We build test equipment to order for ship research labs. They ask for a planar motion mechanism: a carriage that stands over a flow channel, moves a floating ship model sideways and in heading, and measures the forces on it.

1. Sway is driven: at least 800 mm of travel, sinusoidal, at up to 800 mm/s. Yaw is driven: at least 80 degrees each way, at up to 90 degrees/s.
2. The model follows the water freely by at least 40 mm up and down and 15 degrees in pitch. It is held in surge and roll; 100 N from the side may heel it by 0.5 degrees at most.
3. Models weigh up to 12 kg and are up to 1.1 m long.
4. Measure surge and sway force to 100 N and yaw moment to 5 N m. A knock must not ruin the measuring element.
5. The channel is 1.6 m wide inside. Its walls are 200 mm thick, with level tops that may be drilled. Still water can be set 240 to 300 mm below the tops.
6. Without model and loose cables, stay within 2.1 m across the channel, 1 m along it and 480 mm above the walls.
7. At most 95 kg with the bare model, for the labs' hoists.
8. Fresh water and damp air. Whatever hangs down to the model gets wet daily.
9. Our 400 V control cabinet stands on the right-hand bank; all its leads should connect in one place. If the control overruns at full speed, the carriage must stop before it hits its ends.
10. Include one slender demonstration model, at most 1 m long, that can be ballasted to 5 kg with 40 mm of freeboard left.
11. Five a year. This is a premium product, and accuracy comes before price. We are a small-batch machine shop with no budget for moulds or dies, and one fitter assembles each unit.

The designer's answer:

**What a 400 mm sine costs**

A sway of 400 mm each way that peaks at 800 mm/s runs at 2 rad/s, so it accelerates at 1.6 m/s². I estimate 35 kg for carriage, yaw drive and linkage; with a 12 kg model that is 47 kg. The drive's own rotation counts too. A 25 mm screw of 4.6 kg and a small servo's rotor feel like another 40 kg at a 25 mm lead. So the drive needs 87 × 1.6 + 100 N of water force, about 240 N, plus friction.

A belt would be light, but a 750 W servo with 2.39 N m on a pulley of 30 mm radius pulls only 80 N. It would need a reducer, with backlash on an axis that reverses all day. A ball screw of 25 mm lead gives 2.39 × 2π / 0.025 = 600 N, or 540 N after losses, with the motor coupled straight on. 800 mm/s is then 1,920 rpm. A 10 mm lead would ask for 4,800 rpm from a 3,000 rpm motor.

Whirl decides how far out full speed is allowed. With the nut 400 mm toward the motor, 1,015 mm of screw runs free. With a 21.6 mm core and pinned ends its critical speed is about 2,500 rpm, so I run at 76% of it. One end of the screw is held by two angular contact bearings; the other floats.

**Getting over the channel**

Two beams could lie flat with the carriage on top. Beam and guide block then use 87 mm before the carriage begins, and the yaw unit needs 401 mm more: 488 mm, over the limit. Sinking it between the beams would bury its screws. I stand the frame on edge instead, as a ladder of 45 mm slotted profile with rails 305 mm apart on its face. The yaw unit hangs in front, on two shelves, and can be reached from there. The price is overhang: 47 kg at 192 mm gives 89 N m. The rails take that as 290 N each way, which is little for size 30 guides, rated for some 30 kN. Feet on the walls, 45 degree braces and four anchored clamps take it to the ground.

Risers of 30 mm hold the carriage plate clear of screw and nut. The plate, its cheeks and the shelves form an open box.

**Turning the model**

The same servo drives yaw, so there is one motor to stock. Torque hardly matters; inertia does. A 12 kg model 1.1 m long has about 1.2 kg m² against some 0.00027 in the rotor. One 5:1 stage would leave a ratio near 180, hard to control. Two stages, 25:1, bring it to 7 and give 56 N m.

The spindle runs in two 7210 bearings, back to back. Its socket takes the gearhead's shaft without a coupling, which saves height. Two pairs of bearings on one line would fight, so the gearhead can shift by 0.6 mm at its bolts, which are tightened last.

A slip ring would put noise into millivolt signals. With 95 degrees each way a slack turn of cable in the housing is enough, and the gauge lead comes up through the hollow spindle. A 10 mm pin through the spindle meets polyurethane pads at 95 degrees. At the drive's 165 N m peak it sees about 5.1 kN at 8.5 mm from the spindle's neck, or 440 MPa, so it is a hardened pin.

**Letting it rise but not wander**

A vertical sliding post is the obvious heave guide. It would have to rise into the spindle, where the cable and the drive shaft already are, and its wipers would drag on a model that should float freely. I use folding links on sealed ball bearings. Two upper and two lower links of 95 mm make a hexagon, which alone has three freedoms. Gear sectors tie the upper pair together and the lower pair too, and that leaves one: straight up and down.

Roll stiffness comes from the links' cross members. With the drive limited to 300 N and the model at its lowest, the hull plate hangs 222 mm under the top pivots: 67 N m, or 33 per upper link. Across arms 68 mm apart that is 490 N, and over 95 mm it twists the round bar with 46 N m at most. A 16 mm bar sees 57 MPa. Stiffness goes with the fourth power of diameter, so the bar is sized for heel. Each link is milled from solid 6061, so no joint can slip between arm and bar. Pins, screws and one sector of each pair are stainless; the mating sector is bronze.

**Measuring 100 N under a 540 N drive**

The balance sits below the links, so their friction stays out of the reading. It is one plate with a hub on four beams, 2 mm thick, 10 high and 16 long. Two beams share a side force. Taken as pinned at the far end, each sees 50 × 16 = 800 N mm at 100 N, or 120 MPa. At 400 N that bound is 480 MPa: 6061 would yield, and 7075, at about 500, has under 5% in hand. Near there, two 6 mm pins with 0.3 mm of clearance take over. The sum leaves out their position tolerance and the notch at the beams' roots, so the stress at pin contact has to be worked out, and the clearance cut if it is too high. The drives are also limited to 300 N and 25 N m while a model is on. Only the quick stop at a travel switch may use the sway drive's peak: at 16 m/s² a 12 kg model then loads the balance with 192 N, and the water it drags along has still to be added.

**Making five**

With no moulds or dies, profile is sawn, plates are milled from tooling plate, round parts are turned, and thin brackets are laser cut. Dowels that stand far apart get one hole and one slot, so their distances need not match. Only the close pairs that carry torque and the holes for the balance's guard pins are reamed to a tight position. The hull is printed in nylon in three lengths with glued laps, then painted.

The fitter builds frame, rails and screw, then hangs the carriage plate on two dowels. The spindle unit slides in on pins between the cheeks, the motor drops in from above, and the linkage goes on below. For service the spindle unit comes off its shelf by eight bolts and two set screws. The moving cables draw from slack loops on the bank, and all leads for the cabinet end at one panel on the right foot, with the earth stud beside it.

**Against the brief**

- Sway travel: met; 950 mm between bumpers, 900 between switches. Speed: met within 400 mm of the middle.
- Yaw: met; 90 degrees each way in use, and 90 degrees/s is only 375 rpm at the motor.
- Heave and pitch: met; 50 mm and 20 degrees each way.
- Heel at 100 N: I estimate 0.35 degrees; to be tested.
- 12 kg models: to be tested; 240 N before friction leaves 60 N under the 300 N limit. Length of 1.1 m: met; broadside in mid-channel it leaves 250 mm at each end.
- Force ranges and overload: to be calibrated and tested, the overload only after the balance's stress at pin contact is known.
- Channel: met. The feet stand 828 to 873 mm from the centre and the anchors at 897, on walls from 800 to 1,000. At mid-heave the demonstration model's keel is 331 mm below the tops, so the water levels suit draughts of 31 to 91 mm.
- Envelope: missed with the fence. One of 480 mm keeps nobody out, so the labs must agree to one beyond these limits. The mechanism alone stays within them: 1,871 mm over clamps and plugs, 923 along the channel with the links at their widest, 431 high.
- Mass: estimated at 74 kg. Even 8 kg more would still fit; to be weighed.
- Wetting: anodised aluminium, stainless steel, bronze and seals below. The nuts are stainless, and so are the bodies of the plugs and sockets on the balance's leads: nickelled zinc would cost less, but it corrodes where the plating wears off. Sealing and corrosion there to be tested. The order list still leaves the steel of the rubber buffers' studs open, and must name it as stainless before release.
- Cabinet leads: met, at the one panel and the earth stud beside it. Seven of the panel's sockets are taken, and an eighth above them is for the gate's lead, with a cap on until then.
- Overrun: the switches trip 25 mm before the bumpers. A stop at 16 m/s² takes 20 mm and about 1,400 N of the 1,600 N peak. That leaves 6 ms for the drive to react; to be tested.
- Demonstration model: 908 mm long, met. I expect 48 mm of freeboard at 6 kg; to be floated.
- Five a year without moulds or dies: met. Price: not costed. Accuracy: not shown; the errors of screw, gearhead and sectors must be added up, then measured.

Some weak spots stay open. The model must be screwed on before the channel is filled. It carries about 1.3 kg of linkage. We have yet to ask the labs whether both suit them. Rails and ball screw are bare steel without bellows and need wiping and grease; for damp air they must be ordered with a corrosion-resistant coating. Whoever wipes and greases them, or screws a model on, reaches past an open screw and a carriage that can push with 1,600 N, so a fence with an interlocked gate must stop both drives and take their torque off before anyone gets there. It isn't drawn yet, and its room on the banks has to be worked out before release. Only the controller keeps bow and stern off the walls when sway and yaw combine; a second limit, independent of it, must be added. The 300 N limit is a drive setting; past the guard pins, the linkage has to bear what the drive gives. At the 1,600 N peak the round bars would see 57 × 1,600 / 300 = 304 MPa, and 6061 yields at about 160 in shear, so the controller checks that setting ahead of each run with a model, and doesn't start without it.

design.py (build123d, millimetres) builds the pieces and their assembly, and ends with product, the parts list, where each made piece names the folder of its shop programs. Its other words: bodies: what moves as one, the first standing still; joins: how the copies of a body hold; joints: a tree, each at 0 in the pose drawn; holds_by: the pair that keeps a setting, or hand, or load; stops: copies that meet at the end of a range; loops: pins that close a linkage; couples: gears, screws, belts and cables; cables: drawn only; order: each copy with the way it comes from, and how far; show: about six seconds of the product at work; stands: false if it is held, hung or bolted down; mounted: what a wall, door or bench holds; yearly: how many are made in a year; spec: the ratings, loads, sizes and flows of such a product; drives: what moves each axis; tools: tool points with their payload; tolerances: datums, sizes and fits that matter, by piece. Part 1 of 4:

FILE: design.py
"""Planar motion mechanism: sways and yaws a ship model over a flow channel, and leaves it free in heave and pitch."""
import functools
import math

from build123d import *


# ---------------------------------------------------------------- sizes
# Frame and carriage: x across the channel, y from the frame's face, z from the ball screw. Linkage and hull: x toward the bow.
SWAY_POSE, YAW_POSE, LINK_POSE = 2, 33.5, 29
PITCH = {3: 0.5, 4: 0.7, 5: 0.8, 6: 1, 8: 1.25, 10: 1.5, 12: 1}  # M12 is the fine thread of the sockets
CLEAR = {3: 3.4, 4: 4.5, 5: 5.5, 6: 6.6, 8: 9, 10: 11}
SUNK_HEAD = 9.2  # countersink for ISO 10642 M4
SLIP, WIDE_SLIP, LEAD_IN = 0.04, 0.2, 0.3  # play of pilots up to 80 and beyond, taken off the shaft; chamfer at each bore that fits
DOWEL_ROOM = 1  # of two dowels that stand far apart, one lies in a slot with this much room at each end
DOWEL_POSITION, LINK_POSITION = 0.015, 0.02  # two that stand close and carry torque have round holes, reamed in one set-up and inspected to this zone; wider on the links

# Frame of 45 x 45 profile with slot 10
PROFILE, SLOT, LIP, CORE = 45, 10.2, 4.5, 8.5
HALF = PROFILE / 2
BEAM_L, UPRIGHT_L, FOOT_L = 1746, 260, 540
BEAM_Z = UPRIGHT_L / 2 + HALF
MID_X, SUPPORT_X, END_X = 270, 653, BEAM_L / 2 - HALF
BRACE_RUN = 265
BRACE_L = BRACE_RUN * math.sqrt(2)
BRACE_PLATE_T, BRACE_HOLES = 4, [(0, 0), (47.5, 0), (75.5, -28)]  # joining plates
BRACKET, BRACKET_W, BRACKET_T, BRACKET_HOLE = 47, 42, 7, 24
SHEET_T = 3  # wall clamps, connector panel and switch flag; bent to a radius of one thickness
CLAMP_W, CLAMP_H, CLAMP_OUT, CLAMP_Y = 60, 85, 40, (78, 550)
CLAMP_HOLES, ANCHOR_D, ANCHOR_OUT = [(-10, HALF), (10, HALF)], 11, 24  # for an M10 anchor in the tank's wall
PANEL_L, PANEL_H, PANEL_Y, PANEL_SCREWS = 160, 150, 430, [(-60, 0), (60, 0)]  # connector panel and earthing
POWER_HOLES, SIGNAL_HOLES, EARTH_HOLE = [(x, 44) for x in (-50, 0)], [(x, 82) for x in range(-60, 61, 30)], (45, 44)
GATE_HOLE = (0, 112)  # for the lead of the fence's gate
POWER_HOLE, SOCKET_HOLE, EARTH_Y, LUG_WIRE_Z = 25.3, 12.3, 560, 3.3

# Sway: size 30 rails with flanged blocks, a 25 x 25 ball screw in BK20 supports
RAIL_L, RAIL_H, RAIL_PITCH, RAIL_SINK, PLUG_D = 1240, 26, 80, 12, 14
RAIL_HOLES = [((k - 7.5) * RAIL_PITCH, 0) for k in range(16)]
RAIL_SIDE = [(14, 0), (14, 8), (10.5, 11.5), (10.5, 15), (14, 18.5), (14, 24.5), (12.5, RAIL_H)]
BLOCK_X, BLOCK_H, BLOCK_W, BLOCK_STEEL, BLOCK_CAP = 68, 42, 90, 70, 13.5  # catalogue sizes
BLOCK_HOLES = [(x, y) for x in (-26, 26) for y in (-36, 36)]
STOP_X, STOP_L, STOP_W, STOP_H, TONGUE, TONGUE_W = 638, 32, 38, 76, 3, 9.9  # the tongue lies in the beam's slot
STOP_BOLT, SLEEVE_D, SLEEVE_BORE, SLEEVE_PLAY = -8, 13, 8.5, 0.1  # a sleeve, faced to the beam's depth, carries each stop's bolt through it
BUMPER_D, BUMPER_L, BUMPER_OUT = 40, 30, 57
SCREW_D, LEAD, STARTS, THREAD_L, SCREW_OUT = 25, 25, 4, 1250, 46
SCREW_GROOVE = (0, 0.3, 1.2, 1.7, 1.2, 0.3)  # depths at even steps across one start
PAD_W, PAD_L, PAD_T, PAD_HOLES = 40, 140, 12, [(0, -56), (0, 56)]
SUPPORT_L, SUPPORT_SEAT, COLLAR_L, SUPPORT_BOLT_Z = 35, -10.5, 14, 39
FLOAT_ROOM = 3  # the far bearing stands clear of its block's shoulder, so that it slides both ways
FLOATING_SEAT = SUPPORT_SEAT + FLOAT_ROOM
SUPPORT_HOLES = [(x, y) for x in (-9.5, 9.5) for y in (-35, 35)]
SUPPORT_SIDE_HOLES = [(x, y) for x in (-22, 0) for y in (-35, 35)]
SUPPORT_COVER_HOLES = [(x, y) for x in (-19, 19) for y in (-19, 19)]
COUPLING_X, COUPLING_D, HUB_L, JAW_L = 740, 40, 25, 16
MOTOR_X, MOTOR_PLATE_T, MOTOR_PLATE_W, MOTOR_PLATE_OUT = 783, 12, 120, 50
BACK_X, BACK_T, BACK_WINDOW_D = 660, 10, 38
BACK_WINDOWS = [(731 - MOTOR_X, z) for z in (-103, -33, 33, 103)]
BACK_BOLTS = [(x - MOTOR_X, z) for x in (690, 760) for z in (-BEAM_Z, BEAM_Z)]
GUSSET_T, GUSSET_Z, GUSSET_BACK, GUSSET_SIDE, MOTOR_PLATE_EDGE = 10, 54, (26, 66), (35, 105), (-25, 25)
GUSSET = [(0, 0), (-81, 0), (-81, -12), (-12, -131), (0, -131)]
SWITCH_X, SWITCH_H, SWITCH_SCREW, SWITCH_END, SWITCH_GAP = 470, 16, 22, 36, 4  # the switches trip 25 before the bumpers

# Servo motor, 90 mm flange: pilot 80, four M6 on 100, shaft 19 x 35
MOTOR_W, MOTOR_PILOT, MOTOR_FLANGE, MOTOR_BODY, MOTOR_L, SHAFT_D, SHAFT_L = 90, 80, 8, 137, 169, 19, 35
POWER_AT, ENCODER_AT, POWER_PLUG_L, SIGNAL_PLUG_L = (76, 0, 93), (36, 0, 158), 79, 35
ANGLED_PLUG_H, ANGLED_PLUG_L = 19, 32  # to the axis of its outlet

# Carriage
RISER_L, RISER_T, RISER_LIP, RISER_LIP_H = 234, 30, 4.5, 4  # the lip lies on the blocks' reference edge
PLATE_W, PLATE_H, PLATE_T = 216, 404, 10
PLATE_OUT = BLOCK_H + RISER_T
WINDOW_X, SMALL_WINDOW, LARGE_WINDOW, LARGE_WINDOW_Z = 65, 36, 52, (0, 72)
RISER_HOLES = [(side * BLOCK_X + x, y) for side in (-1, 1) for x, y in BLOCK_HOLES]
RISER_SCREWS = [(x, y) for x, y in RISER_HOLES if abs(x) < BLOCK_X and y < 0]  # these two hold the riser by itself, and the rest pass through the plate
PLATE_BOLTS = [hole for hole in RISER_HOLES if hole not in RISER_SCREWS]
RISER_SINK_D, RISER_SINK, RISER_DOWELS = 18, 10.5, [(0, -36), (0, 36)]  # the plate hangs on the upper riser's dowels
FLAG_W, FLAG_H, FLAG_SCREWS, FLAG_REACH = 40, 65, (-12, 12), RISER_T / 2 + BLOCK_H + PROFILE + SWITCH_H + SWITCH_GAP + SHEET_T
FLAG_L = FLAG_REACH + 9
NUT_BOX_L, NUT_BOX_W, NUT_BOX_H, NUT_D = 40, 2 * (PLATE_OUT - SCREW_OUT), 76, 40  # DIN 69051 nut
NUT_BOX_HOLES = [(x, y) for x in (-11, 11) for y in (-30, 30)]
SHELF_L, SHELF_T, UPPER_SHELF_Z, LOWER_SHELF_Z = 220, 10, -55, -145
YAW_OUT = PLATE_OUT + PLATE_T + SHELF_L / 2
CHEEK_T, CHEEK_WINDOW_D = 8, 62
CHEEK = [(72, -202), (88, -202), (302, -162), (302, -11), (110, 215), (96, 215), (82, 202, 8), (72, 202)]
CHEEK_WINDOW = [(118, -14, 8), (268, -14, 8), (118, 158, 8)]
CHEEK_WINDOWS = [(YAW_OUT + x, -95) for x in (-46, 50)]
PLATE_SCREWS, PLATE_DOWELS, SHELF_SCREWS = (-176, -76, 76, 176), (-126, 126), (-85, 0, 85)
SHELF_RESTS, REST_D, SHELF_PLAY = (-70, 70), 5, 0.1  # the shelves slide in on pins in the cheeks, which keep them parallel
SHELF_CABLE_HOLE, GROMMET_D, SHELF_BORE, SHELF_RECESS = (-40, 97), 12, 62, 3
SWAY_TRAVEL = STOP_X - STOP_L / 2 - BUMPER_L - RISER_L / 2
AMP_Z, AMP_L, AMP_W, AMP_H, AMP_LEDGE, AMP_RELIEF_DEPTH = 73, 76, 56, 30, 9, 4  # bridge amplifier
AMP_POCKET, AMP_RELIEF, AMP_SCREWS, AMP_SOCKETS = (58, 48), (36, 48), [(-33.5, 0), (33.5, 0)], [(-13, 0), (13, 0)]
BOARD_L, BOARD_W, BOARD_T, BOARD_R, BOARD_HOLE_D, BOARD_HOLES = 54, 44, 1.6, 3, 3.2, [(x, y) for x in (-23, 23) for y in (-18, 18)]

# Yaw gearhead, bought sealed, on a turned flange. Turned profiles are (radius, z, chamfer)
# It has no pilot in the shelf: the spindle's socket centres it, and its bolts are tightened last, so that the two pairs of bearings don't strain each other
GEAR_D, GEAR_H, GEAR_FACE, GEAR_SEAMS, GEAR_FLOAT = 120, 82, -13, (40, 65), 1
FLANGE_T, GEAR_FLANGE_D, GEAR_BOLT_CIRCLE, CUP_D, CUP_FLOOR = 6, 190, 170, 128, 10
RING_D, RING_Z, RING_H, ADAPTER_CIRCLE = 100, 26, 50, 108
ADAPTER_H, ADAPTER_FLANGE, NECK_D, SQUARE_H, SQUARE_CORNER = 60, 8, 96, 32, 6
KEY_HOLE_D, KEY_HOLE_Z, SUN_KEYWAY = 10, 38, 7.5  # the keyway's angle from a tooth
GEAR_PILOT, GEAR_NOSE, SHAFT_SEAT, SHAFT_SHOULDER, GEAR_SHAFT_D, SHAFT_PLAY = 80, -21, 47, 12, 25, 0.02
SUN_TEETH, PLANET_TEETH, RING_TEETH, PLANET_W, PLANET_PIN, PLANET_BORE, THRUST_D = 18, 27, 72, 16, 10, 14, 17
TOOTH_PLAY = 0.005  # off each ground tooth, and in each planet's bore: 2.8 arcmin at the output
STAGE = 1 + RING_TEETH / SUN_TEETH
PLANET_ORBIT = (SUN_TEETH + PLANET_TEETH) / 2
FIRST_STAGE_Z, SECOND_STAGE_Z, YAW_MOTOR_Z = 2, -25, UPPER_SHELF_Z + GEAR_H + ADAPTER_H
GEAR_HOUSING = [(SHAFT_SEAT / 2, GEAR_NOSE, 0.5), ((GEAR_PILOT - SLIP) / 2, GEAR_NOSE, 0.5), ((GEAR_PILOT - SLIP) / 2, GEAR_FACE), (GEAR_D / 2, GEAR_FACE, 0.5),
                *[(GEAR_D / 2 - depth, z + rise) for z in GEAR_SEAMS for depth, rise in ((0, -0.5), (0.5, 0), (0, 0.5))], (GEAR_D / 2, GEAR_H, 0.5),
                (RING_D / 2, GEAR_H, 0.5), (RING_D / 2, RING_Z), (38, RING_Z), (38, SHAFT_SHOULDER + 4), (21, SHAFT_SHOULDER + 4), (21, SHAFT_SHOULDER), (SHAFT_SEAT / 2, SHAFT_SHOULDER)]
GEAR_FLANGE = [(GEAR_PILOT / 2, GEAR_FACE - CUP_FLOOR, 0.5), (CUP_D / 2, GEAR_FACE - CUP_FLOOR, 0.5), (CUP_D / 2, -FLANGE_T), (GEAR_FLANGE_D / 2, -FLANGE_T, 0.5), (GEAR_FLANGE_D / 2, 0, 0.5),
               (GEAR_D / 2 + 0.5, 0, 0.5), (GEAR_D / 2 + 0.5, GEAR_FACE), (GEAR_PILOT / 2, GEAR_FACE, 0.5)]
ADAPTER = [(30, -4, 0.5), (RING_D / 2, -4, 0.5), (RING_D / 2, 0), (GEAR_D / 2, 0, 0.5), (GEAR_D / 2, ADAPTER_FLANGE), (NECK_D / 2, ADAPTER_FLANGE),
           (NECK_D / 2, ADAPTER_H - SQUARE_H), (GEAR_D / 2, ADAPTER_H - SQUARE_H), (GEAR_D / 2, ADAPTER_H), (MOTOR_PILOT / 2, ADAPTER_H, 0.5), (MOTOR_PILOT / 2, ADAPTER_H - 4), (30, ADAPTER_H - 4)]

# Spindle unit
HOUSING_D, HOUSING_H, HOUSING_FLANGE, HOUSING_BOLT_CIRCLE, HOUSING_PILOT, CHAMBER_D = 142, 95, 186, 166, 130, 118
BEARING_BORE, BEARING_D, BEARING_W, SPACER_H = 50, 90, 20, 10
SPACER_BAND = 0.005  # plus or minus on the spacers' height; the two are ground together, alike within 0.003, so that the bearings keep their preload, back to back
BEARING_Z = -85
BEARING_TOP = BEARING_Z + 2 * BEARING_W + SPACER_H
CAP_D, CAP_T, CAP_CIRCLE, SEAL_D, SEAL_W = 120, 9, 105, 72, 7
PORT_Z, PORT_SEAT, PORT_FLAT, PORT_ANGLE = -21, 69.5, 20, 67.5
SPINDLE_D, SPINDLE_NECK, SPINDLE_TOP, SPINDLE_END, SPINDLE_PILOT, SPINDLE_BORE, SPINDLE_CIRCLE = 56, 48, 45, -131, 30, 20, 43
SOCKET_DEPTH, KEYWAY_L, KEY_W, KEY_TOP, SET_SCREW_Z, CABLE_HOLE_Z, CABLE_HOLE_D = 36, 32, 8, 15.5, 27, -15, 9
KEYWAY_RELIEF_D = 33  # the slotting tool runs out into this groove
SPINDLE_THREAD = (BEARING_TOP + 15, BEARING_TOP - 2)  # M50 x 1.5
SPINDLE_HOUSING = [(CAP_D / 2 + 0.5, -HOUSING_H, 0.5), (HOUSING_D / 2, -HOUSING_H, 1), (HOUSING_D / 2, -FLANGE_T), (HOUSING_FLANGE / 2, -FLANGE_T, 0.5), (HOUSING_FLANGE / 2, 0, 0.5), ((HOUSING_PILOT - WIDE_SLIP) / 2, 0),
                   ((HOUSING_PILOT - WIDE_SLIP) / 2, 2.5, 0.5), (CHAMBER_D / 2, 2.5, 0.5), (CHAMBER_D / 2, BEARING_TOP + 4), (40, BEARING_TOP + 4), (40, BEARING_TOP),
                   (BEARING_D / 2, BEARING_TOP), (BEARING_D / 2, BEARING_Z - 2, 0.5), (CAP_D / 2 + 0.5, BEARING_Z - 2)]
SEAL_CAP = [(29, -CAP_T - 1), (CAP_D / 2, -CAP_T - 1, 0.5), (CAP_D / 2, -2.2), ((BEARING_D - WIDE_SLIP) / 2, -2.2), ((BEARING_D - WIDE_SLIP) / 2, 0, 0.5), (40, 0), (40, -1),
            (SEAL_D / 2, -1, 0.5), (SEAL_D / 2, -1 - SEAL_W), (29, -1 - SEAL_W)]
SPINDLE = [(SPINDLE_BORE / 2, SPINDLE_END - 4, 1), ((SPINDLE_PILOT - SLIP) / 2, SPINDLE_END - 4, 0.5), ((SPINDLE_PILOT - SLIP) / 2, SPINDLE_END), (SPINDLE_D / 2, SPINDLE_END, 0.5),
           (SPINDLE_D / 2, BEARING_Z, 0.5), (BEARING_BORE / 2, BEARING_Z), (BEARING_BORE / 2, SPINDLE_THREAD[0] + 1), (SPINDLE_NECK / 2, SPINDLE_THREAD[0] + 2), (SPINDLE_NECK / 2, SPINDLE_TOP, 1),
           (GEAR_SHAFT_D / 2, SPINDLE_TOP, 0.5), (GEAR_SHAFT_D / 2, SPINDLE_TOP - KEYWAY_L), (KEYWAY_RELIEF_D / 2, SPINDLE_TOP - KEYWAY_L),
           (KEYWAY_RELIEF_D / 2, SPINDLE_TOP - SOCKET_DEPTH), (SPINDLE_BORE / 2, SPINDLE_TOP - SOCKET_DEPTH)]
INNER_SPACER, OUTER_SPACER = (BEARING_BORE + 0.1, 60), (80, BEARING_D - 0.1)
FLINGER, FLINGER_H, FLINGER_GAP = (SPINDLE_NECK + SLIP, SHELF_BORE), 8, 0.5
PAD_SIZE = (28, 8, 10)  # polyurethane pads that end the yaw and the heave
YAW_TRAVEL, DOG_D, DOG_L, DOG_REACH, DOG_Z = 95, 10, 60, 39, -3  # a hardened pin through both walls of the spindle meets two pads before the balance's lead comes taut
DOG_GRIP = 0.02  # its hole is reamed this much under, and the pin is pressed in with the spindle's neck on a V-block
YAW_STOP_H, YAW_STOP_R, YAW_STOP_SINK_D, YAW_STOP_SINK, YAW_STOP_CIRCLE, YAW_PAD_R = 11, (30, 56), 11, 6, 86, 40

# Linkage. Each pivot has two bearings pressed into the inner link, and two stub pins in the fork round it
# The pins are pushed in until their shoulders take up the end play, and locked by set screws, so no shim is needed
HEAD_L, HEAD_W, HEAD_T, HEAD_SCREWS, HEAD_DOWELS = 110, 96, 10, (-46, 0, 46), (-23, 23)
HEAD_Z = LOWER_SHELF_Z + SPINDLE_END - HEAD_T
ARM_T, PIVOT_GAP, SIDE_H, DOWEL_DEPTH = 8, 2, 30, 9
UPPER_W = HEAD_W - 2 * (ARM_T + PIVOT_GAP)
LOWER_W = UPPER_W - 2 * (ARM_T + PIVOT_GAP)
PIVOT_X, PIVOT_DROP = 37, 18
PIN_D, PIN_NOSE, PIN_SHOULDER, PIN_PLAY, PIN_LOCK = 8, 5.5, 11, 0.02, 6
PIVOT_BEARING, PITCH_BEARING, SEAT_GRIP, SEAT_RELIEF = (19, 6), (22, 7), 0.01, (15, 0.5)  # 698 and 608 bearings, a light press in bored seats
LINK_L, LINK_BOSS, LINK_W, LINK_BLEND = 95, 12, 18, 10
ROUND_BAR_D, ROUND_BAR_BLEND = 16, 2.5
CROSS_BAR, BAR_T, BAR_BLEND = (34, 46), 10, 4.5
LINK_RISE, LINK_REACH = LINK_L * math.sin(math.radians(LINK_POSE)), LINK_L * math.cos(math.radians(LINK_POSE))
TOP_PIVOT_Z = HEAD_Z - PIVOT_DROP
LOW_PIVOT_Z = TOP_PIVOT_Z - 2 * LINK_RISE
HEAVE, TRIM = 50, 20
STRETCH = math.degrees(math.asin((LINK_RISE + HEAVE / 2) / LINK_L)) - LINK_POSE
TAIL_L, TAIL_NOSE, TAIL_ANGLE = 29.5, 4.5, 180 - LINK_POSE  # each arm has a tail, which carries a sector or not; all eight land on pads at the foot of the heave
TAIL_STOP = TAIL_L * math.sin(math.radians(STRETCH)) + TAIL_NOSE
SECTOR_TEETH, SECTOR_SPAN, SECTOR_T, SECTOR_HEEL, BACKLASH = 2 * PIVOT_X, range(-6, 4), 12, (11, 6), 0.05  # module 1; they stay in mesh for 14 mm past the stop
SECTOR_DOWELS, TOOTH = (14, TAIL_L), 360 / SECTOR_TEETH
SECTOR_SCREW = sum(SECTOR_DOWELS) / 2
SECTOR_WINDOW, PAD_POCKET, PAD_POCKET_Y, PAD_INSET = (44, SECTOR_T + 1), (34, 14), 32, 0.5  # in the head plate
PAD_POCKET_DEPTH = TAIL_STOP + PAD_SIZE[2] - PIVOT_DROP
PLATFORM_L, PLATFORM_DROP, PLATFORM_SCREWS, PLATFORM_DOWELS = 100, 30, (-44, 44), (-35, 35)
LEDGE_OUT = PIVOT_GAP + ARM_T - PAD_INSET

# Balance: 1.4 mV/V at 100 N in surge or sway, and 1.8 at 5 N m in yaw. Two pins in wider holes take any load beyond 400 N or 10.5 N m
BALANCE_L, BALANCE_T, BALANCE_HUB, BALANCE_BEAM, BALANCE_WINDOW, LEAF_T, LEAF_L, LEAF_SLOT = 132, 10, 24, 2, 28, 1, 54, 3.5
GAUGE, GAUGE_X, GUARD_X, GUARD_D, GUARD_GAP = 6, 17, 41, 6, 0.3
GUARD_POSITION = 0.025  # the guard holes and the pins' seats are reamed in one set-up with the hub's dowel holes, and inspected to this zone
BALANCE_Z = LOW_PIVOT_Z - PLATFORM_DROP - BALANCE_T
HUB_SCREWS, HUB_DOWELS, GUARD_PINS = [(x, y) for x in (-7, 7) for y in (-7, 7)], [(-8, 0), (8, 0)], [(-GUARD_X, 0), (GUARD_X, 0)]
POST_X, POST_Y, POST_W, POST_SCREWS, POST_SOCKET, POST_LEADS, POST_BUFFER = 52, -3, 28, (-9, 9), 52, (12, GROMMET_D), 8
POST_H = HEAD_Z - HEAVE - POST_BUFFER - BALANCE_Z - BALANCE_T  # its buffer meets the head plate at the top of the heave
PITCH_DROP, BLOCK_L, BLOCK_STEP, WING_L, WING_Z, HUB_SINK = 20, 28, 0.5, 94, 11, (8, 4)
LUG_H, LUG_L, LUG_SCREWS, LUG_DOWELS = 20, 48, (-9, 9), (-19, 19)
PITCH_Z = BALANCE_Z - PITCH_DROP
BUFFER_D, BUFFER_H, BUFFER_Y = 15, 20, 24  # the hull plate meets them at the ends of the trim
BUFFER_X = (LUG_H + (PITCH_DROP - BUFFER_H) * math.cos(math.radians(TRIM))) / math.sin(math.radians(TRIM)) - BUFFER_D / 2
BUFFER_HOLES = [(x, y) for x in (-BUFFER_X, BUFFER_X) for y in (-BUFFER_Y, BUFFER_Y)]
HULL_PLATE_L, HULL_PLATE_W, HULL_PLATE_T, HULL_SLOT = 156, 110, 6, 14
HULL_SCREWS = [(x, y) for x in (-66, 66) for y in (-47, 47)]
KEEL_PINS, KEEL_PIN_D, KEEL_PIN_DEPTH = [(-50, 0), (50, 0)], 6, 10  # bonded in on the keel line, they give the model the same heading each time it is fitted

# Hull: station at the keel, rake, keel height, (half breadth, height) of bilge, chine and knuckle
SHEER = 132
HULL = [(-368, 0, 28, (58, 32), (70, 46), (90, 71), 90),
        (-190, 0, 9, (64, 18), (77, 46), (100, 75), 100),
        (0, 0, 0.5, (66, 10), (78, 47), (103, 81), 104),
        (165, 0.04, 2, (56, 13), (64, 50), (97, 88), 101),
        (288, 0.3, 11, (32, 26), (34, 56), (74, 100), 81),
        (349, 0.7, 27, (16, 39), (13, 61), (41, 108), 47),
        (358, 1.1, 42, (3, 48), (2.5, 63), (3, 114), 4)]
# This model is a light one: with the linkage it floats at 3.5 kg on its chine, and it may be ballasted to 6 kg, which leaves 48 mm of freeboard
HULL_WALL, HULL_PAD = 5, 24
HULL_CUTS, HULL_LAP = (-95, 205), 10  # three lengths, glued and faired under the paint
BOW_COVER = [(404, 65), (440, 53), (480, 35), (515, 20), (534, 9), (540, 0)]
BOW_COVER_LEVELS = [(130, 1), (134, 0), (140, 1), (144, 8)]  # height, and how far the edge draws in
KEEL_Z = PITCH_Z - LUG_H - HULL_PLATE_T - HULL_PAD

UP, DOWN, RIGHT, LEFT, REAR, FRONT = (0, 0, 1), (0, 0, -1), (1, 0, 0), (-1, 0, 0), (0, 1, 0), (0, -1, 0)
BASE = (Align.CENTER, Align.CENTER, Align.MIN)


# ---------------------------------------------------------------- features
def polar(radius, angle):
    return radius * math.cos(math.radians(angle)), radius * math.sin(math.radians(angle))


def circle_of(d, count, start=0):
    return [polar(d / 2, start + 360 * k / count) for k in range(count)]


def at(points, z):
    return [(x, y, z) for x, y in points]


MOTOR_HOLES, NUT_HOLES = circle_of(100, 4, 45), [polar(25.5, a) for a in (45, 90, 135, 225, 270, 315)]
GEAR_BOLTS, HOUSING_BOLTS = circle_of(GEAR_BOLT_CIRCLE, 8), circle_of(HOUSING_BOLT_CIRCLE, 8)
ADAPTER_SCREWS, GEAR_SCREWS, YAW_STOP_SCREWS = circle_of(ADAPTER_CIRCLE, 8, 22.5), circle_of(ADAPTER_CIRCLE, 6, 30), [polar(YAW_STOP_CIRCLE / 2, a) for a in (-130, -90, -50)]
CAP_HOLES, SPINDLE_HOLES, SPINDLE_DOWEL = circle_of(CAP_CIRCLE, 6, 30), [polar(SPINDLE_CIRCLE / 2, a) for a in (30, 150, 210, 330)], circle_of(SPINDLE_CIRCLE, 1)


def outline(corners):
    """A polygon; a third number rounds that corner."""
    with BuildSketch() as sketch:
        with BuildLine():
            Polyline(*[c[:2] for c in corners], close=True)
        make_face()
        for x, y, radius in (c for c in corners if len(c) > 2):
            fillet(sketch.vertices().sort_by_distance((x, y, 0))[0], radius)
    face = sketch.face()
    return face if face.normal_at().Z > 0 else -face


def chamfered(profile):
    """A turned profile with its chamfers worked out."""
    points = []
    for before, here, after in zip(profile[-1:] + profile, profile, profile[1:] + profile[:1]):
        for other in (before, after) if len(here) > 2 else ():
            step = here[2] / math.dist(here[:2], other[:2])
            points.append(tuple(a + (b - a) * step for a, b in zip(here[:2], other[:2])))
        points += [here] * (len(here) == 2)
    return points


def turn(profile, mode=Mode.ADD):
    revolve(Plane.XZ * outline(chamfered(profile)), Axis.Z, mode=mode)


def ring(bore, outside, width, edge=0.3):
    return [(bore / 2, 0, edge), (outside / 2, 0, edge), (outside / 2, width, edge), (bore / 2, width, edge)]


def boss(points, way, d, length, mode=Mode.ADD):
    with Locations(*[Plane(p, z_dir=way) for p in points]):
        Cylinder(d / 2, length, align=BASE, mode=mode)


def drill(points, way, d, depth):
    boss(points, way, d, depth, Mode.SUBTRACT)


def tap(points, way, d, depth):
    """A blind thread, drilled three pitches deeper."""
    drill(points, way, d, depth)
    drill(points, way, round(d - PITCH[d], 1), depth + 3 * PITCH[d])


def countersink(points, way, d=CLEAR[4], across=SUNK_HEAD):
    with Locations(*[Plane(p, z_dir=way) for p in points]):
        Cone(across / 2, d / 2, (across - d) / 2, align=BASE, mode=Mode.SUBTRACT)


def ream(points, way, d, depth, mouths=2):
    """A bore that fits, with a lead-in at one mouth or both."""
    drill(points, way, d, depth)
    for side, along in ((1, 0), (-1, depth))[:mouths]:
        countersink([Vector(p) + Vector(way) * along for p in points], Vector(way) * side, d, d + 2 * LEAD_IN)


def oblong(length, width):
    with BuildSketch() as sketch:
        SlotOverall(length, width)
    return sketch.face()


def dowel_slot(point, way, along, d, depth, mouths=2):
    """It fits a dowel across and points at the other one, so that their distance need not match. It has a lead-in at one mouth or both."""
    mouth, length = Plane(point, x_dir=along, z_dir=way), d + 2 * DOWEL_ROOM
    extrude(mouth * oblong(length, d), depth, mode=Mode.SUBTRACT)
    for end in (mouth, -mouth.offset(depth))[:mouths]:
        extrude(end * oblong(length + 2 * LEAD_IN, d + 2 * LEAD_IN), LEAD_IN, taper=45, mode=Mode.SUBTRACT)


def block(xs, ys, zs, mode=Mode.ADD):
    with Locations((sum(xs) / 2, sum(ys) / 2, sum(zs) / 2)):
        Box(xs[1] - xs[0], ys[1] - ys[0], zs[1] - zs[0], mode=mode)


def both(size):
    return -size / 2, size / 2


def rounded(length, width, radius):
    return outline([(x * length / 2, y * width / 2, radius) for x, y in ((-1, -1), (1, -1), (1, 1), (-1, 1))])


def hexagon(flats):
    return outline(circle_of(flats / math.cos(math.pi / 6), 6))


def teeth(count, which, tip=1.0, root=1.25, play=TOOTH_PLAY):
    """Edges of involute teeth of module 1 and 20 degrees, from root to root; tooth 0 lies on +x."""
    base = count / 2 * math.cos(math.radians(20))
    involute = lambda r: math.tan(math.acos(min(base / r, 1))) - math.acos(min(base / r, 1))
    half = lambda r: math.degrees((math.pi / 2 - play) / count + involute(count / 2) - involute(r))
    foot, top, edges = count / 2 - root, count / 2 + tip, []
    radii = [max(foot, base) + (top - max(foot, base)) * (k / 4) ** 1.5 for k in range(5)]
    for k in which:
        rise, fall = ([polar(r, 360 * k / count + side * half(r)) for r in radii] for side in (-1, 1))
        first, last, following = (polar(foot, 360 * n / count + side * half(foot)) for n, side in ((k, -1), (k, 1), (k + 1, -1)))
        flanks = [Edge.make_spline([Vector(p) for p in rise]), Edge.make_line(rise[-1], fall[-1]), Edge.make_spline([Vector(p) for p in fall[::-1]])]
        edges += [Edge.make_line(first, rise[0]), *flanks, Edge.make_line(fall[0], last)] if foot < base else flanks
        edges.append(Edge.make_line(last, following))
    return edges


def gear(count, z, **form):
    return Pos(0, 0, z) * Face(Wire(teeth(count, range(count), **form)))


# ---------------------------------------------------------------- standard parts
def make_cap_screw(d, length):
    head, key = {3: (5.5, 2.5), 4: (7, 3), 5: (8.5, 4), 6: (10, 5), 8: (13, 6), 10: (16, 8)}[d]
    with BuildPart() as part:
        turn([(0, -length), (d / 2, -length, d / 10), (d / 2, 0), (head / 2, 0), (head / 2, d, d / 10), (0, d)])
        extrude(Pos(0, 0, d) * hexagon(key), -0.55 * d, mode=Mode.SUBTRACT)
    return part.part


def make_button_screw():
    with BuildPart() as part:
        turn([(0, -25), (5, -25, 0.6), (5, 0), (8.75, 0), (8.75, 0.8), (7.9, 2.2), (6, 4.2), (3.6, 5.5), (0, 5.5)])
        extrude(Pos(0, 0, 5.5) * hexagon(6), -3.5, mode=Mode.SUBTRACT)
    return part.part


def make_countersunk_screw(length):
    with BuildPart() as part:
        turn([(0, -length), (2, -length, 0.4), (2, -2.48), (4.48, 0), (0, 0)])
        extrude(hexagon(2.5), -1.8, mode=Mode.SUBTRACT)
    return part.part


def make_set_screw(d, length, point=0.5):
    with BuildPart() as part:
        turn([(0, -length), (d / 2, -length, point), (d / 2, 0), (0, 0)])
        extrude(hexagon(d / 2), -0.6 * d, mode=Mode.SUBTRACT)
    return part.part


def make_stud():
    with BuildPart() as part:
        turn([(0, -60), (4, -60, 0.6), (4, 0), (0, 0)])
    return part.part


def make_nut(d, flats, height, collar=0.0):
    with BuildPart() as part:
        extrude(hexagon(flats), height)
        if collar:
            boss([(0, 0, height)], UP, flats - 0.6, collar)
        drill([(0, 0, 0)], UP, d, height + collar)
    return part.part


def make_washer(bore, outside, thickness):
    with BuildPart() as part:
        Cylinder(outside / 2, thickness, align=BASE)
        drill([(0, 0, 0)], UP, bore, thickness)
    return part.part


def make_contact_washer():
    with BuildPart() as part:
        add(make_washer(8.2, 22, 1.6))
        with PolarLocations(11, 16):
            Box(4, 1.2, 1.6, align=BASE, mode=Mode.SUBTRACT)
    return part.part


def make_insert():
    with BuildPart() as part:
        boss([(0, 0, 0)], DOWN, 7, 8)
        drill([(0, 0, 0)], DOWN, 6, 8)
    return part.part


def make_dowel(d, length):
    with BuildPart() as part:
        turn([(0, 0), (d / 2, 0, d / 10), (d / 2, length, d / 10), (0, length)])
    return part.part


def make_key(width, height, length):
    with BuildPart() as part:
        Box(height, width, length, align=(Align.MIN, Align.CENTER, Align.MIN))
    return part.part


def make_clip(groove, outside, thickness, mouth):
    with BuildPart() as part:
        Cylinder(outside / 2, thickness, align=BASE)
        drill([(0, 0, 0)], UP, groove, thickness)
        block((0, outside), both(mouth), (0, thickness), Mode.SUBTRACT)
    return part.part


def make_inner_ring(bore, land, width):
    with BuildPart() as part:
        turn([(bore / 2, 0, 0.3), (land / 2, 0), (land / 2, width), (bore / 2, width, 0.3)])
    return part.part


def make_outer_ring(land, lip, outside, width):
    """With its balls and seals, which lie 0.3 under the faces."""
    with BuildPart() as part:
        turn([(land / 2 + 0.03, 0.3), (lip / 2, 0.3), (lip / 2, 0), (outside / 2, 0, 0.3), (outside / 2, width, 0.3), (lip / 2, width), (lip / 2, width - 0.3), (land / 2 + 0.03, width - 0.3)])
    return part.part


def make_lock_nut(d, outside, height):
    with BuildPart() as part:
        turn([(d / 2, 0), (outside / 2 - 4, 0), (outside / 2, 2.5), (outside / 2, height, 0.5), (d / 2, height)])
        with PolarLocations(outside / 2, 4):
            Box(5, 6, height, align=BASE, mode=Mode.SUBTRACT)
    return part.part


def make_grommet(grip):
    """A flange on one side of the plate, and a barb that springs out on the other."""
    r = GROMMET_D / 2
    with BuildPart() as part:
        turn([(4, -grip - 2.5), (r - 0.5, -grip - 2.5), (r + 0.7, -grip - 0.5), (r + 0.7, -grip), (r, -grip), (r, 0), (r + 2, 0), (r + 2, 1.5, 0.5), (4, 1.5, 0.8)])
    return part.part


def make_bung(hole, bore):
    """Its three ribs are drawn at their free size, an eighth larger than the hole."""
    r = hole / 2
    ribs = [corner for z in (-9, -6, -3) for corner in ((r - 0.3, z - 1), (1.125 * r, z + 0.5), (1.125 * r, z + 1), (r - 0.3, z + 1))]
    with BuildPart() as part:
        turn([(bore / 2, -10), *ribs, (r - 0.3, 0), (r + 2.5, 0), (r + 2.5, 1.5, 0.5), (bore / 2, 1.5)])
    return part.part


def make_buffer(d, height, stud, length):
    with BuildPart() as part:
        turn([(0, -length), (stud / 2, -length, stud / 10), (stud / 2, 0), (d / 2, 0), (d / 2, height), (0, height)])
    return part.part


def make_stop_pad():
    with BuildPart() as part:
        Box(*PAD_SIZE, align=BASE)
    return part.part


def make_ring_lug(bore, outside):
    with BuildPart() as part:
        Cylinder(outside / 2, 1, align=BASE)
        block((0, 19), both(4), (0, 1))
        boss([(11, 0, LUG_WIRE_Z)], RIGHT, 6.4, 8)
        drill([(12, 0, LUG_WIRE_Z)], RIGHT, 4.2, 7)
        drill([(0, 0, 0)], UP, bore, 1)
    return part.part


def make_slot_nut():
    """Its origin lies in the profile's face."""
    # the teeth that bite through the anodising under the lips are left off
    with BuildPart() as part:
        block(both(18), both(19.4), (-LIP - 4.8, -LIP))
        block(both(18), both(SLOT - 0.4), (-LIP, -1))
        drill([(0, 0, 0)], DOWN, 8, 10)
    return part.part


# ---------------------------------------------------------------- frame
@functools.cache
def profile_section():
    half_slot = [(SLOT / 2, HALF + 1), (SLOT / 2, HALF - LIP), (10, HALF - LIP), (10, 11.7), (5.8, 7.5)]
    slot, void = outline(half_slot + [(-x, y) for x, y in half_slot[::-1]]), Pos(16.2, 16.2) * rounded(8.6, 8.6, 1.5)
    with BuildSketch() as sketch:
        RectangleRounded(PROFILE, PROFILE, 3)
        Circle(CORE / 2, mode=Mode.SUBTRACT)
        with PolarLocations(0, 4):
            add([slot, void], mode=Mode.SUBTRACT)
    return sketch.face()


def make_upper_beam():
    with BuildPart() as part:
        extrude(Plane.YZ * profile_section(), BEAM_L / 2, both=True)
        drill([(x, -HALF, 0) for x in both(2 * (STOP_X + STOP_BOLT))], REAR, SLEEVE_D, PROFILE)
    return part.part


def make_lower_beam():
    with BuildPart() as part:
        add(make_upper_beam())
        drill([(x, -HALF, 0) for x in (-END_X, END_X)], REAR, 8, PROFILE)  # the key reaches the feet's centre bolts
    return part.part


def make_upright():
    with BuildPart() as part:
        extrude(profile_section(), UPRIGHT_L / 2, both=True)
    return part.part


def make_foot():
    with BuildPart() as part:
        extrude(profile_section(), FOOT_L)
        drill([(0, 0, 0)], UP, 10, 25)
    return part.part


def make_brace():
    with BuildPart() as part:
        extrude(profile_section(), BRACE_L / 2 + HALF, both=True)
        for end in (-1, 1):
            split(bisect_by=Plane((0, 0, end * BRACE_L / 2), z_dir=(0, -1, -end)))
    return part.part


def make_brace_plate():
    with BuildPart() as part:
        with BuildSketch():
            with BuildLine():
                Polyline(*BRACE_HOLES, close=True)
            make_face()
            offset(amount=14)
        extrude(amount=BRACE_PLATE_T)
        drill(at(BRACE_HOLES, 0), UP, CLEAR[8], BRACE_PLATE_T)
    return part.part


def make_end_cap():
    # its ribbed peg is drawn plain
    with BuildPart() as part:
        extrude(rounded(PROFILE, PROFILE, 3), 4)
        chamfer(part.edges().group_by(Axis.Z)[-1], 1)
        turn([(0, -12), (CORE / 2 + 0.04, -12, 1), (CORE / 2 + 0.04, 0), (0, 0)])
    return part.part


def bracket_side(inset):
    with BuildSketch() as sketch:
        with BuildLine():
            Polyline((0, BRACKET - inset), (0, 0), (BRACKET - inset, 0))
            ThreePointArc((BRACKET - inset, 0), polar(BRACKET - 2 - inset, 45), (0, BRACKET - inset))
        make_face()
    return sketch.face()


def make_corner_bracket():
    with BuildPart() as part:
        extrude(bracket_side(2), BRACKET_W / 2, both=True)
        block((BRACKET_T, BRACKET), (BRACKET_T, BRACKET), both(BRACKET_W - 6), Mode.SUBTRACT)
        drill([(BRACKET_HOLE, 0, 0)], REAR, CLEAR[8], BRACKET_T)
        drill([(0, BRACKET_HOLE, 0)], RIGHT, CLEAR[8], BRACKET_T)
    return part.part


def make_bracket_cover():
    with BuildPart() as part:
        extrude(bracket_side(0), BRACKET_W / 2, both=True)
        extrude(bracket_side(2), BRACKET_W / 2, both=True, mode=Mode.SUBTRACT)
    return part.part


def bent_angle(leg, flange):
    """A sheet along +x with a flange along +y."""
    return outline([(0, 0, 2 * SHEET_T), (leg, 0), (leg, SHEET_T), (SHEET_T, SHEET_T, SHEET_T), (SHEET_T, flange), (0, flange)])


def make_wall_clamp():
    relief = 2 * SHEET_T + 1
    with BuildPart() as part:
        extrude(Plane.XZ.offset(-relief) * Pos(-CLAMP_W / 2, 0) * bent_angle(CLAMP_W / 2, CLAMP_OUT), CLAMP_H - relief, dir=REAR)
        mirror(about=Plane.YZ)
        extrude(Plane.YZ * bent_angle(relief, CLAMP_OUT), CLAMP_W / 2 - relief, both=True)
        drill(at(CLAMP_HOLES, 0), UP, CLEAR[8], SHEET_T)
        drill([(0, 0, ANCHOR_OUT)], REAR, ANCHOR_D, SHEET_T)
    return part.part


def make_connector_panel():
    with BuildPart() as part:
        extrude(Pos(0, PANEL_H / 2 - HALF) * rounded(PANEL_L, PANEL_H, 6), SHEET_T)
        for holes, d in ((POWER_HOLES, POWER_HOLE), ([*SIGNAL_HOLES, GATE_HOLE], SOCKET_HOLE), ([EARTH_HOLE], CLEAR[5]), (PANEL_SCREWS, CLEAR[8])):
            drill(at(holes, 0), UP, d, SHEET_T)
    return part.part


# ---------------------------------------------------------------- sway axis
def rail_section(play=0.0):
    side = [(y + play, z + play * (z > 20)) for y, z in RAIL_SIDE]
    return Plane.YZ * outline(side + [(-y, z) for y, z in side[::-1]])


def make_rail():
    with BuildPart() as part:
        extrude(rail_section(), RAIL_L / 2, both=True)
        drill(at(RAIL_HOLES, RAIL_H), DOWN, CLEAR[8], RAIL_H)
        drill(at(RAIL_HOLES, RAIL_H), DOWN, PLUG_D, RAIL_SINK)
    return part.part


def make_rail_plug():
    with BuildPart() as part:
        turn([(0, 0), (0, -1.5), (5.5, -1.5), (5.5, -3.5), (PLUG_D / 2, -3.5, 0.4), (PLUG_D / 2, 0)])
    return part.part


def make_guide_block():
    """With its end caps, wipers and grease nipple."""
    side, nose = [(30, 6), (30, 22), (BLOCK_W / 2, 26), (BLOCK_W / 2, BLOCK_H)], BLOCK_STEEL / 2 + BLOCK_CAP
    with BuildPart() as part:
        extrude(Plane.YZ * outline(side + [(-y, z) for y, z in side[::-1]]), BLOCK_STEEL / 2, both=True)
        extrude(Plane.YZ * outline([(-29.5, 6), (29.5, 6), (29.5, 39.5, 3), (-29.5, 39.5, 3)]), nose, both=True)
        extrude(rail_section(0.04), BLOCK_STEEL, both=True, mode=Mode.SUBTRACT)
        extrude(Plane.YZ.offset(nose) * Pos(0, 32) * hexagon(8), 4)
        nipple = [(nose, 0), (nose, 2), (nose + 7, 2), (nose + 8.5, 3.2), (nose + 10, 3.2), (nose + 12, 2), (nose + 12, 0)]
        revolve(Pos(0, 0, 32) * outline(nipple), Axis((0, 0, 32), RIGHT))
        drill(at(BLOCK_HOLES, BLOCK_H), DOWN, 10, 20)
    return part.part


def make_stop_block():
    with BuildPart() as part:
        Box(STOP_L, STOP_W, STOP_H, align=BASE)
        block((0, STOP_L / 2), both(TONGUE_W), (-TONGUE, 0))
        tap([(STOP_BOLT, 0, 0)], UP, 8, 19)
        drill([(-STOP_L / 2, 0, BUMPER_OUT)], RIGHT, 8, STOP_L)
        drill([(STOP_L / 2, 0, BUMPER_OUT)], LEFT, CLEAR[8], STOP_L / 2)
    return part.part


def make_stop_sleeve():
    return make_spacer(SLEEVE_BORE, SLEEVE_D - SLEEVE_PLAY, PROFILE)


def make_bumper():
    with BuildPart() as part:
        turn([(4, 0), (BUMPER_D / 2, 0, 0.5), (BUMPER_D / 2, BUMPER_L, 1.5), (0, BUMPER_L), (0, 11), (4, 11)])
    return part.part


def make_support_pad():
    with BuildPart() as part:
        extrude(rounded(PAD_W, PAD_L, 6), PAD_T)
        drill(at(PAD_HOLES, 0), UP, CLEAR[8], PAD_T)
        drill(at(SUPPORT_HOLES, 0), UP, 8, PAD_T)
    return part.part


def make_support_block():
    """BK20; the screw lies along z, the base toward -x."""
    base = PAD_T - SCREW_OUT
    side = [(base, 44), (base + 50, 44), (base + 50, 26), (base + 58, 26), (base + 60, 24)]
    bolts = [(base, y, z) for z, y in SUPPORT_HOLES]
    with BuildPart() as part:
        extrude(outline(side + [(x, -y) for x, y in side[::-1]]), SUPPORT_L / 2, both=True)
        drill([(0, 0, SUPPORT_SEAT)], UP, 42, SUPPORT_L)
        drill([(0, 0, SUPPORT_SEAT)], DOWN, 34, SUPPORT_L)
        drill(bolts, RIGHT, CLEAR[8], 50)
        drill([(x + SUPPORT_BOLT_Z, y, z) for x, y, z in bolts], RIGHT, 14, 11)
        drill(at(SUPPORT_COVER_HOLES, SUPPORT_L / 2), DOWN, 4, 11)
        drill(at(SUPPORT_SIDE_HOLES, SUPPORT_L / 2), DOWN, CLEAR[6], SUPPORT_L)
    return part.part


def make_support_cover():
    with BuildPart() as part:
        extrude(rounded(50, 50, 4), 8)
        turn(ring(36, 41.9, -4, 0.3))
        drill([(0, 0, 0)], UP, 27.4, 8)
        drill(at(SUPPORT_COVER_HOLES, 0), UP, CLEAR[4], 8)
        drill(at(SUPPORT_COVER_HOLES, 8), DOWN, 7.6, 4.4)
    return part.part


def make_ball_screw():
    """Along z; bought with both ends machined for the supports."""
    section = Edge.make_spline([(*polar(SCREW_D / 2 - depth, 360 * (start + k / len(SCREW_GROOVE)) / STARTS), 0) for start in range(STARTS) for k, depth in enumerate(SCREW_GROOVE)], periodic=True)
    lead = Solid.extrude_linear_with_rotation(Face(Wire([section])), (0, 0, 0), (0, 0, LEAD), 360)
    flanks, ends = lead.faces().filter_by(GeomType.PLANE, reverse=True), lead.faces().filter_by(GeomType.PLANE).sort_by(Axis.Z)
    skin = [Pos(0, 0, z) * face for z in range(-THREAD_L // 2, THREAD_L // 2, LEAD) for face in flanks]
    skin += [Pos(0, 0, -THREAD_L / 2) * ends[0], Pos(0, 0, THREAD_L / 2 - LEAD) * ends[1]]
    seat, far, end = SUPPORT_X + SUPPORT_SEAT, SUPPORT_X + FLOATING_SEAT, COUPLING_X - JAW_L / 2
    with BuildPart() as part:
        add(Solid(Shell(skin)), clean=False)
        turn([(0, THREAD_L / 2), (12.4, THREAD_L / 2), (12.4, seat - COLLAR_L), (10, seat - COLLAR_L), (10, seat + 52, 0.5), (8.5, seat + 52), (8.5, end, 0.5), (0, end)])
        turn([(0, -THREAD_L / 2), (12.4, -THREAD_L / 2), (12.4, COLLAR_L - far), (10, COLLAR_L - far), (10, -far - 12), (9.5, -far - 12), (9.5, -far - 13.3),
              (10, -far - 13.3), (10, -far - 18, 0.5), (0, -far - 18)])
        block((5.5, 9), both(5), (end - 22, end - 2), Mode.SUBTRACT)
    return part.part


def make_ball_nut():
    with BuildPart() as part:
        Cylinder(31, 12, align=BASE)
        block(both(48), both(62), (0, 12), Mode.INTERSECT)
        turn([(0, -56), ((NUT_D - SLIP) / 2, -56, 1), ((NUT_D - SLIP) / 2, 0), (0, 0)])
        drill([(0, 0, 12)], DOWN, SCREW_D + 0.2, 68)
        drill(at(NUT_HOLES, 0), UP, CLEAR[6], 12)
    return part.part


def make_nut_housing():
    with BuildPart() as part:
        Box(NUT_BOX_W, NUT_BOX_H, NUT_BOX_L)
        ream([(0, 0, NUT_BOX_L / 2)], DOWN, NUT_D, NUT_BOX_L)
        tap(at(NUT_HOLES, NUT_BOX_L / 2), DOWN, 6, 15)
        tap([(NUT_BOX_W / 2, y, z) for z, y in NUT_BOX_HOLES], LEFT, 6, 12)
    return part.part


def jaws():
    """The three jaws of a hub that lies below them."""
    jaw = extrude(Pos(0, 0, -JAW_L / 2) * outline([polar(10, 5), polar(24, 5), polar(24, 55), polar(10, 55)]), JAW_L - 1.5, mode=Mode.PRIVATE)
    return [Rot(0, 0, angle) * jaw for angle in (0, 120, 240)]


def make_coupling_hub(bore, key, key_top):
    with BuildPart() as part:
        add(jaws())
        Cylinder(COUPLING_D / 2, JAW_L, mode=Mode.INTERSECT)
        turn([(bore / 2, -JAW_L / 2 - HUB_L, 0.5), (COUPLING_D / 2, -JAW_L / 2 - HUB_L, 0.5), (COUPLING_D / 2, -JAW_L / 2), (bore / 2, -JAW_L / 2)])
        block((0, key_top + 0.2), both(key), (-JAW_L / 2 - HUB_L, -JAW_L / 2), Mode.SUBTRACT)
        drill([(0, 0, -(JAW_L + HUB_L) / 2)], RIGHT, 5, COUPLING_D)
    return part.part


def make_coupling_spider():
    with BuildPart() as part:
        Cylinder(COUPLING_D / 2 - 0.3, JAW_L)
        add(jaws() + [Rot(180, 0, 0) * jaw for jaw in jaws()], mode=Mode.SUBTRACT)
    return part.part

def make_back_plate():
    gussets = [(-MOTOR_PLATE_T - x, z) for x in GUSSET_BACK for z in (-GUSSET_Z, GUSSET_Z)]
    with BuildPart() as part:
        extrude(Pos((BACK_X - MOTOR_X) / 2, 0) * rounded(MOTOR_X - BACK_X, 2 * (BEAM_Z + HALF), 3), BACK_T)
        drill(at(BACK_WINDOWS, 0), UP, BACK_WINDOW_D, BACK_T)
        drill(at(BACK_BOLTS, 0), UP, CLEAR[8], BACK_T)
        drill(at(gussets + [(-MOTOR_PLATE_T / 2, z) for z in MOTOR_PLATE_EDGE], 0), UP, CLEAR[5], BACK_T)
    return part.part


def make_motor_plate():
    back, half = SCREW_OUT + PROFILE, MOTOR_PLATE_W / 2
    with BuildPart() as part:
        extrude(outline([(-MOTOR_PLATE_OUT, -half, 3), (back, -half), (back, half), (-MOTOR_PLATE_OUT, half, 3)]), MOTOR_PLATE_T)
        ream([(0, 0, 0)], UP, MOTOR_PILOT, MOTOR_PLATE_T)
        drill(at(MOTOR_HOLES, 0), UP, 6, MOTOR_PLATE_T)
        drill([(back - x, y, 0) for x in GUSSET_SIDE for y in (-GUSSET_Z, GUSSET_Z)], UP, CLEAR[5], MOTOR_PLATE_T)
        tap([(back, y, MOTOR_PLATE_T / 2) for y in MOTOR_PLATE_EDGE], LEFT, 5, 12)
    return part.part


def make_gusset():
    with BuildPart() as part:
        extrude(outline(GUSSET), GUSSET_T)
        tap([(-x, 0, GUSSET_T / 2) for x in GUSSET_BACK], FRONT, 5, 12)
        tap([(0, -y, GUSSET_T / 2) for y in GUSSET_SIDE], LEFT, 5, 10)
    return part.part


# ---------------------------------------------------------------- servo motor and electrics
def motor_square(z):
    a, b = MOTOR_W / 2, MOTOR_W / 2 - SQUARE_CORNER
    return Pos(0, 0, z) * outline([(a, -b), (a, b), (b, a), (-b, a), (-a, b), (-a, -b), (-b, -a), (b, -a)])


def make_motor_case():
    x, _, z = POWER_AT
    with BuildPart() as part:
        extrude(motor_square(0), MOTOR_BODY)
        chamfer(part.edges().group_by(Axis.Z)[-1], 3)
        drill(at(circle_of(126, 4, 45), MOTOR_FLANGE), UP, 36, MOTOR_BODY)
        for seam in (20, 38, 98):
            extrude(Pos(0, 0, seam) * (rounded(100, 100, 1) - rounded(MOTOR_W - 1, MOTOR_W - 1, 1)), 0.8, mode=Mode.SUBTRACT)
        for side in (-1, 1):
            extrude(Plane.XZ.offset(side * MOTOR_W / 2) * Pos(0, 17) * rounded(42, 14, 2), 1, both=True, mode=Mode.SUBTRACT)
        turn([(0, -3), ((MOTOR_PILOT - SLIP) / 2, -3, 0.5), ((MOTOR_PILOT - SLIP) / 2, 0), (0, 0)])
        turn([(0, MOTOR_BODY), (35, MOTOR_BODY), (34, MOTOR_L - 4), (32.5, MOTOR_L - 1), (30, MOTOR_L), (0, MOTOR_L)])
        with Locations((0, 0, MOTOR_BODY + 3)), PolarLocations(35, 6, 30):
            Cylinder(2.5, MOTOR_L, align=BASE, mode=Mode.SUBTRACT)
        extrude(Plane.YZ.offset(MOTOR_W / 2 - 1) * Pos(0, z + 21) * rounded(34, 38, 4), 8)
        boss([(MOTOR_W / 2, 0, z + 16)], RIGHT, 23, x - MOTOR_W / 2)
        extrude(Pos(x, 0, z) * rounded(26, 26, 8), 29)
        boss([POWER_AT], DOWN, 23, 8)
        boss([ENCODER_AT], LEFT, 19, 8)
        boss([ENCODER_AT], RIGHT, 12, 8)
        drill(at(MOTOR_HOLES, 0), UP, CLEAR[6], MOTOR_FLANGE)
        turn([(0, -3), (10.3, -3), (10.3, 6), (23.5, 6), (23.5, 20), (40, 20), (40, 116), (23.5, 116), (23.5, 130), (12, 130), (12, 140), (27, 140), (27, 164), (0, 164)], Mode.SUBTRACT)
    return part.part


def make_motor_stator():
    # core and winding heads as one solid
    with BuildPart() as part:
        turn([(23, 38), (25, 38), (25, 25, 2), (37, 25, 3), (37, 38), (40, 38), (40, 98), (37, 98), (37, 111, 3), (25, 111, 2), (25, 98), (23, 98)])
    return part.part


def make_motor_rotor():
    with BuildPart() as part:
        turn([(0, -SHAFT_L), (SHAFT_D / 2, -SHAFT_L, 0.5), (SHAFT_D / 2, 0), (9.98, 0), (9.98, 20.05), (13, 20.05), (13, 38), (22.5, 38), (22.5, 98), (13, 98), (13, 115.95),
              (9.98, 115.95), (9.98, 132), (5, 132), (5, 146), (19, 146), (19, 147.5), (0, 147.5)])
        block((0, 12), both(6), (-SHAFT_L + 3, -11))
    return part.part


def make_motor_encoder():
    # ring, board and reading head
    with BuildPart() as part:
        turn([(22, 140), (26, 140), (26, 153), (0, 153), (0, 151.4), (22, 151.4)])
        block((6, 18), both(10), (148.5, 151.4))
        block(both(14), both(14), (153, 155))
    return part.part


def make_power_plug():
    with BuildPart() as part:
        turn([(11.5, 0), (13.5, 0, 0.5), (13.5, 26, 1), (12, 26), (12, 59), (13, 59), (13, 70, 1), (9, 70), (9, POWER_PLUG_L, 1), (4.5, POWER_PLUG_L), (4.5, 66), (0, 66), (0, 9), (11.5, 9)])
    return part.part


def make_signal_plug():
    with BuildPart() as part:
        turn([(6, 0), (9, 0, 0.5), (9, 13, 0.5), (7.5, 13), (7.5, SIGNAL_PLUG_L, 1), (3.5, SIGNAL_PLUG_L), (3.5, 26), (0, 26), (0, 9), (6, 9)])
        for side in (-1, 1):
            block(both(5), sorted((side * 6, side * 11)), (SIGNAL_PLUG_L - 6, SIGNAL_PLUG_L - 1))
    return part.part


def make_angled_plug():
    """Its lead leaves along +x."""
    with BuildPart() as part:
        turn([(6, 0), (9, 0, 0.5), (9, 11, 0.5), (8, 11), (8, ANGLED_PLUG_H + 8, 1), (0, ANGLED_PLUG_H + 8), (0, 9), (6, 9)])
        boss([(0, 0, ANGLED_PLUG_H)], RIGHT, 14, ANGLED_PLUG_L)
        drill([(ANGLED_PLUG_L, 0, ANGLED_PLUG_H)], LEFT, 7, 9)
    return part.part


def make_socket(mate, thread, flange, length, tail=0):
    """The panel's face lies at z = 0; a feed-through takes a second plug on its tail."""
    behind = [(0, -length - tail), (mate / 2, -length - tail, 0.5), (mate / 2, -length)] if tail else [(0, -length)]
    with BuildPart() as part:
        turn([*behind, (thread / 2, -length, 0.5), (thread / 2, 0), (flange / 2, 0), (flange / 2, 3), (mate / 2, 3), (mate / 2, 11, 0.5), (0, 11)])
    return part.part


def make_socket_cap():
    with BuildPart() as part:
        turn([(6, 0), (9, 0, 0.5), (9, 12, 0.5), (0, 12), (0, 9), (6, 9)])
    return part.part


def make_travel_switch():
    """Its sensing face lies over the origin, and its rib in the profile's slot."""
    with BuildPart() as part:
        extrude(Pos(SWITCH_END - 25, 0) * rounded(50, 20, 2), SWITCH_H)
        block((-10, 10), both(TONGUE_W), (-2, 0))
        drill([(SWITCH_SCREW, 0, 0)], UP, CLEAR[8], SWITCH_H)
        drill([(SWITCH_SCREW, 0, BRACKET_T)], UP, 14, SWITCH_H)
    return part.part


def make_switch_flag():
    """It reaches under the beam and stands up behind the switches."""
    with BuildPart() as part:
        extrude(Plane.XZ * bent_angle(FLAG_L, FLAG_H), FLAG_W / 2, both=True)
        drill([(FLAG_REACH, y, 0) for y in FLAG_SCREWS], UP, CLEAR[4], SHEET_T)
    return part.part


def make_amplifier_box():
    with BuildPart() as part:
        extrude(rounded(AMP_L, AMP_W, 4), AMP_H)
        extrude(Pos(0, 0, AMP_LEDGE) * rounded(*AMP_POCKET, 4.5), AMP_H, mode=Mode.SUBTRACT)
        extrude(Pos(0, 0, AMP_LEDGE) * rounded(*AMP_RELIEF, 4.5), -AMP_RELIEF_DEPTH, mode=Mode.SUBTRACT)
        tap(at(BOARD_HOLES, AMP_LEDGE), DOWN, 3, 5.5)
        drill(at(AMP_SCREWS, 0), UP, CLEAR[4], AMP_H)
    return part.part


def make_amplifier_board():
    with BuildPart() as part:
        extrude(rounded(BOARD_L, BOARD_W, BOARD_R), BOARD_T)
        drill(at(BOARD_HOLES, 0), UP, BOARD_HOLE_D, BOARD_T)
    return part.part


# ---------------------------------------------------------------- carriage
def make_riser():
    """Its outer edge, with the lip, lies toward -y."""
    edge = -BLOCK_W / 2 - RISER_LIP
    with BuildPart() as part:
        Box(RISER_L, BLOCK_W, RISER_T, align=BASE)
        block(both(RISER_L), (edge, -BLOCK_W / 2), (-RISER_LIP_H, RISER_T))
        drill(at(RISER_HOLES, 0), UP, CLEAR[10], RISER_T)
        drill(at(RISER_SCREWS, RISER_T), DOWN, RISER_SINK_D, RISER_SINK)
        ream(at(RISER_DOWELS, RISER_T), DOWN, 6, DOWEL_DEPTH, mouths=1)
        drill([(x, 0, 0) for x in (-WINDOW_X, WINDOW_X)], UP, SMALL_WINDOW, RISER_T)
        drill([(0, 0, 0)], UP, LARGE_WINDOW, RISER_T)
        tap([(x, edge, RISER_T / 2) for x in FLAG_SCREWS], REAR, 4, 11)
    return part.part
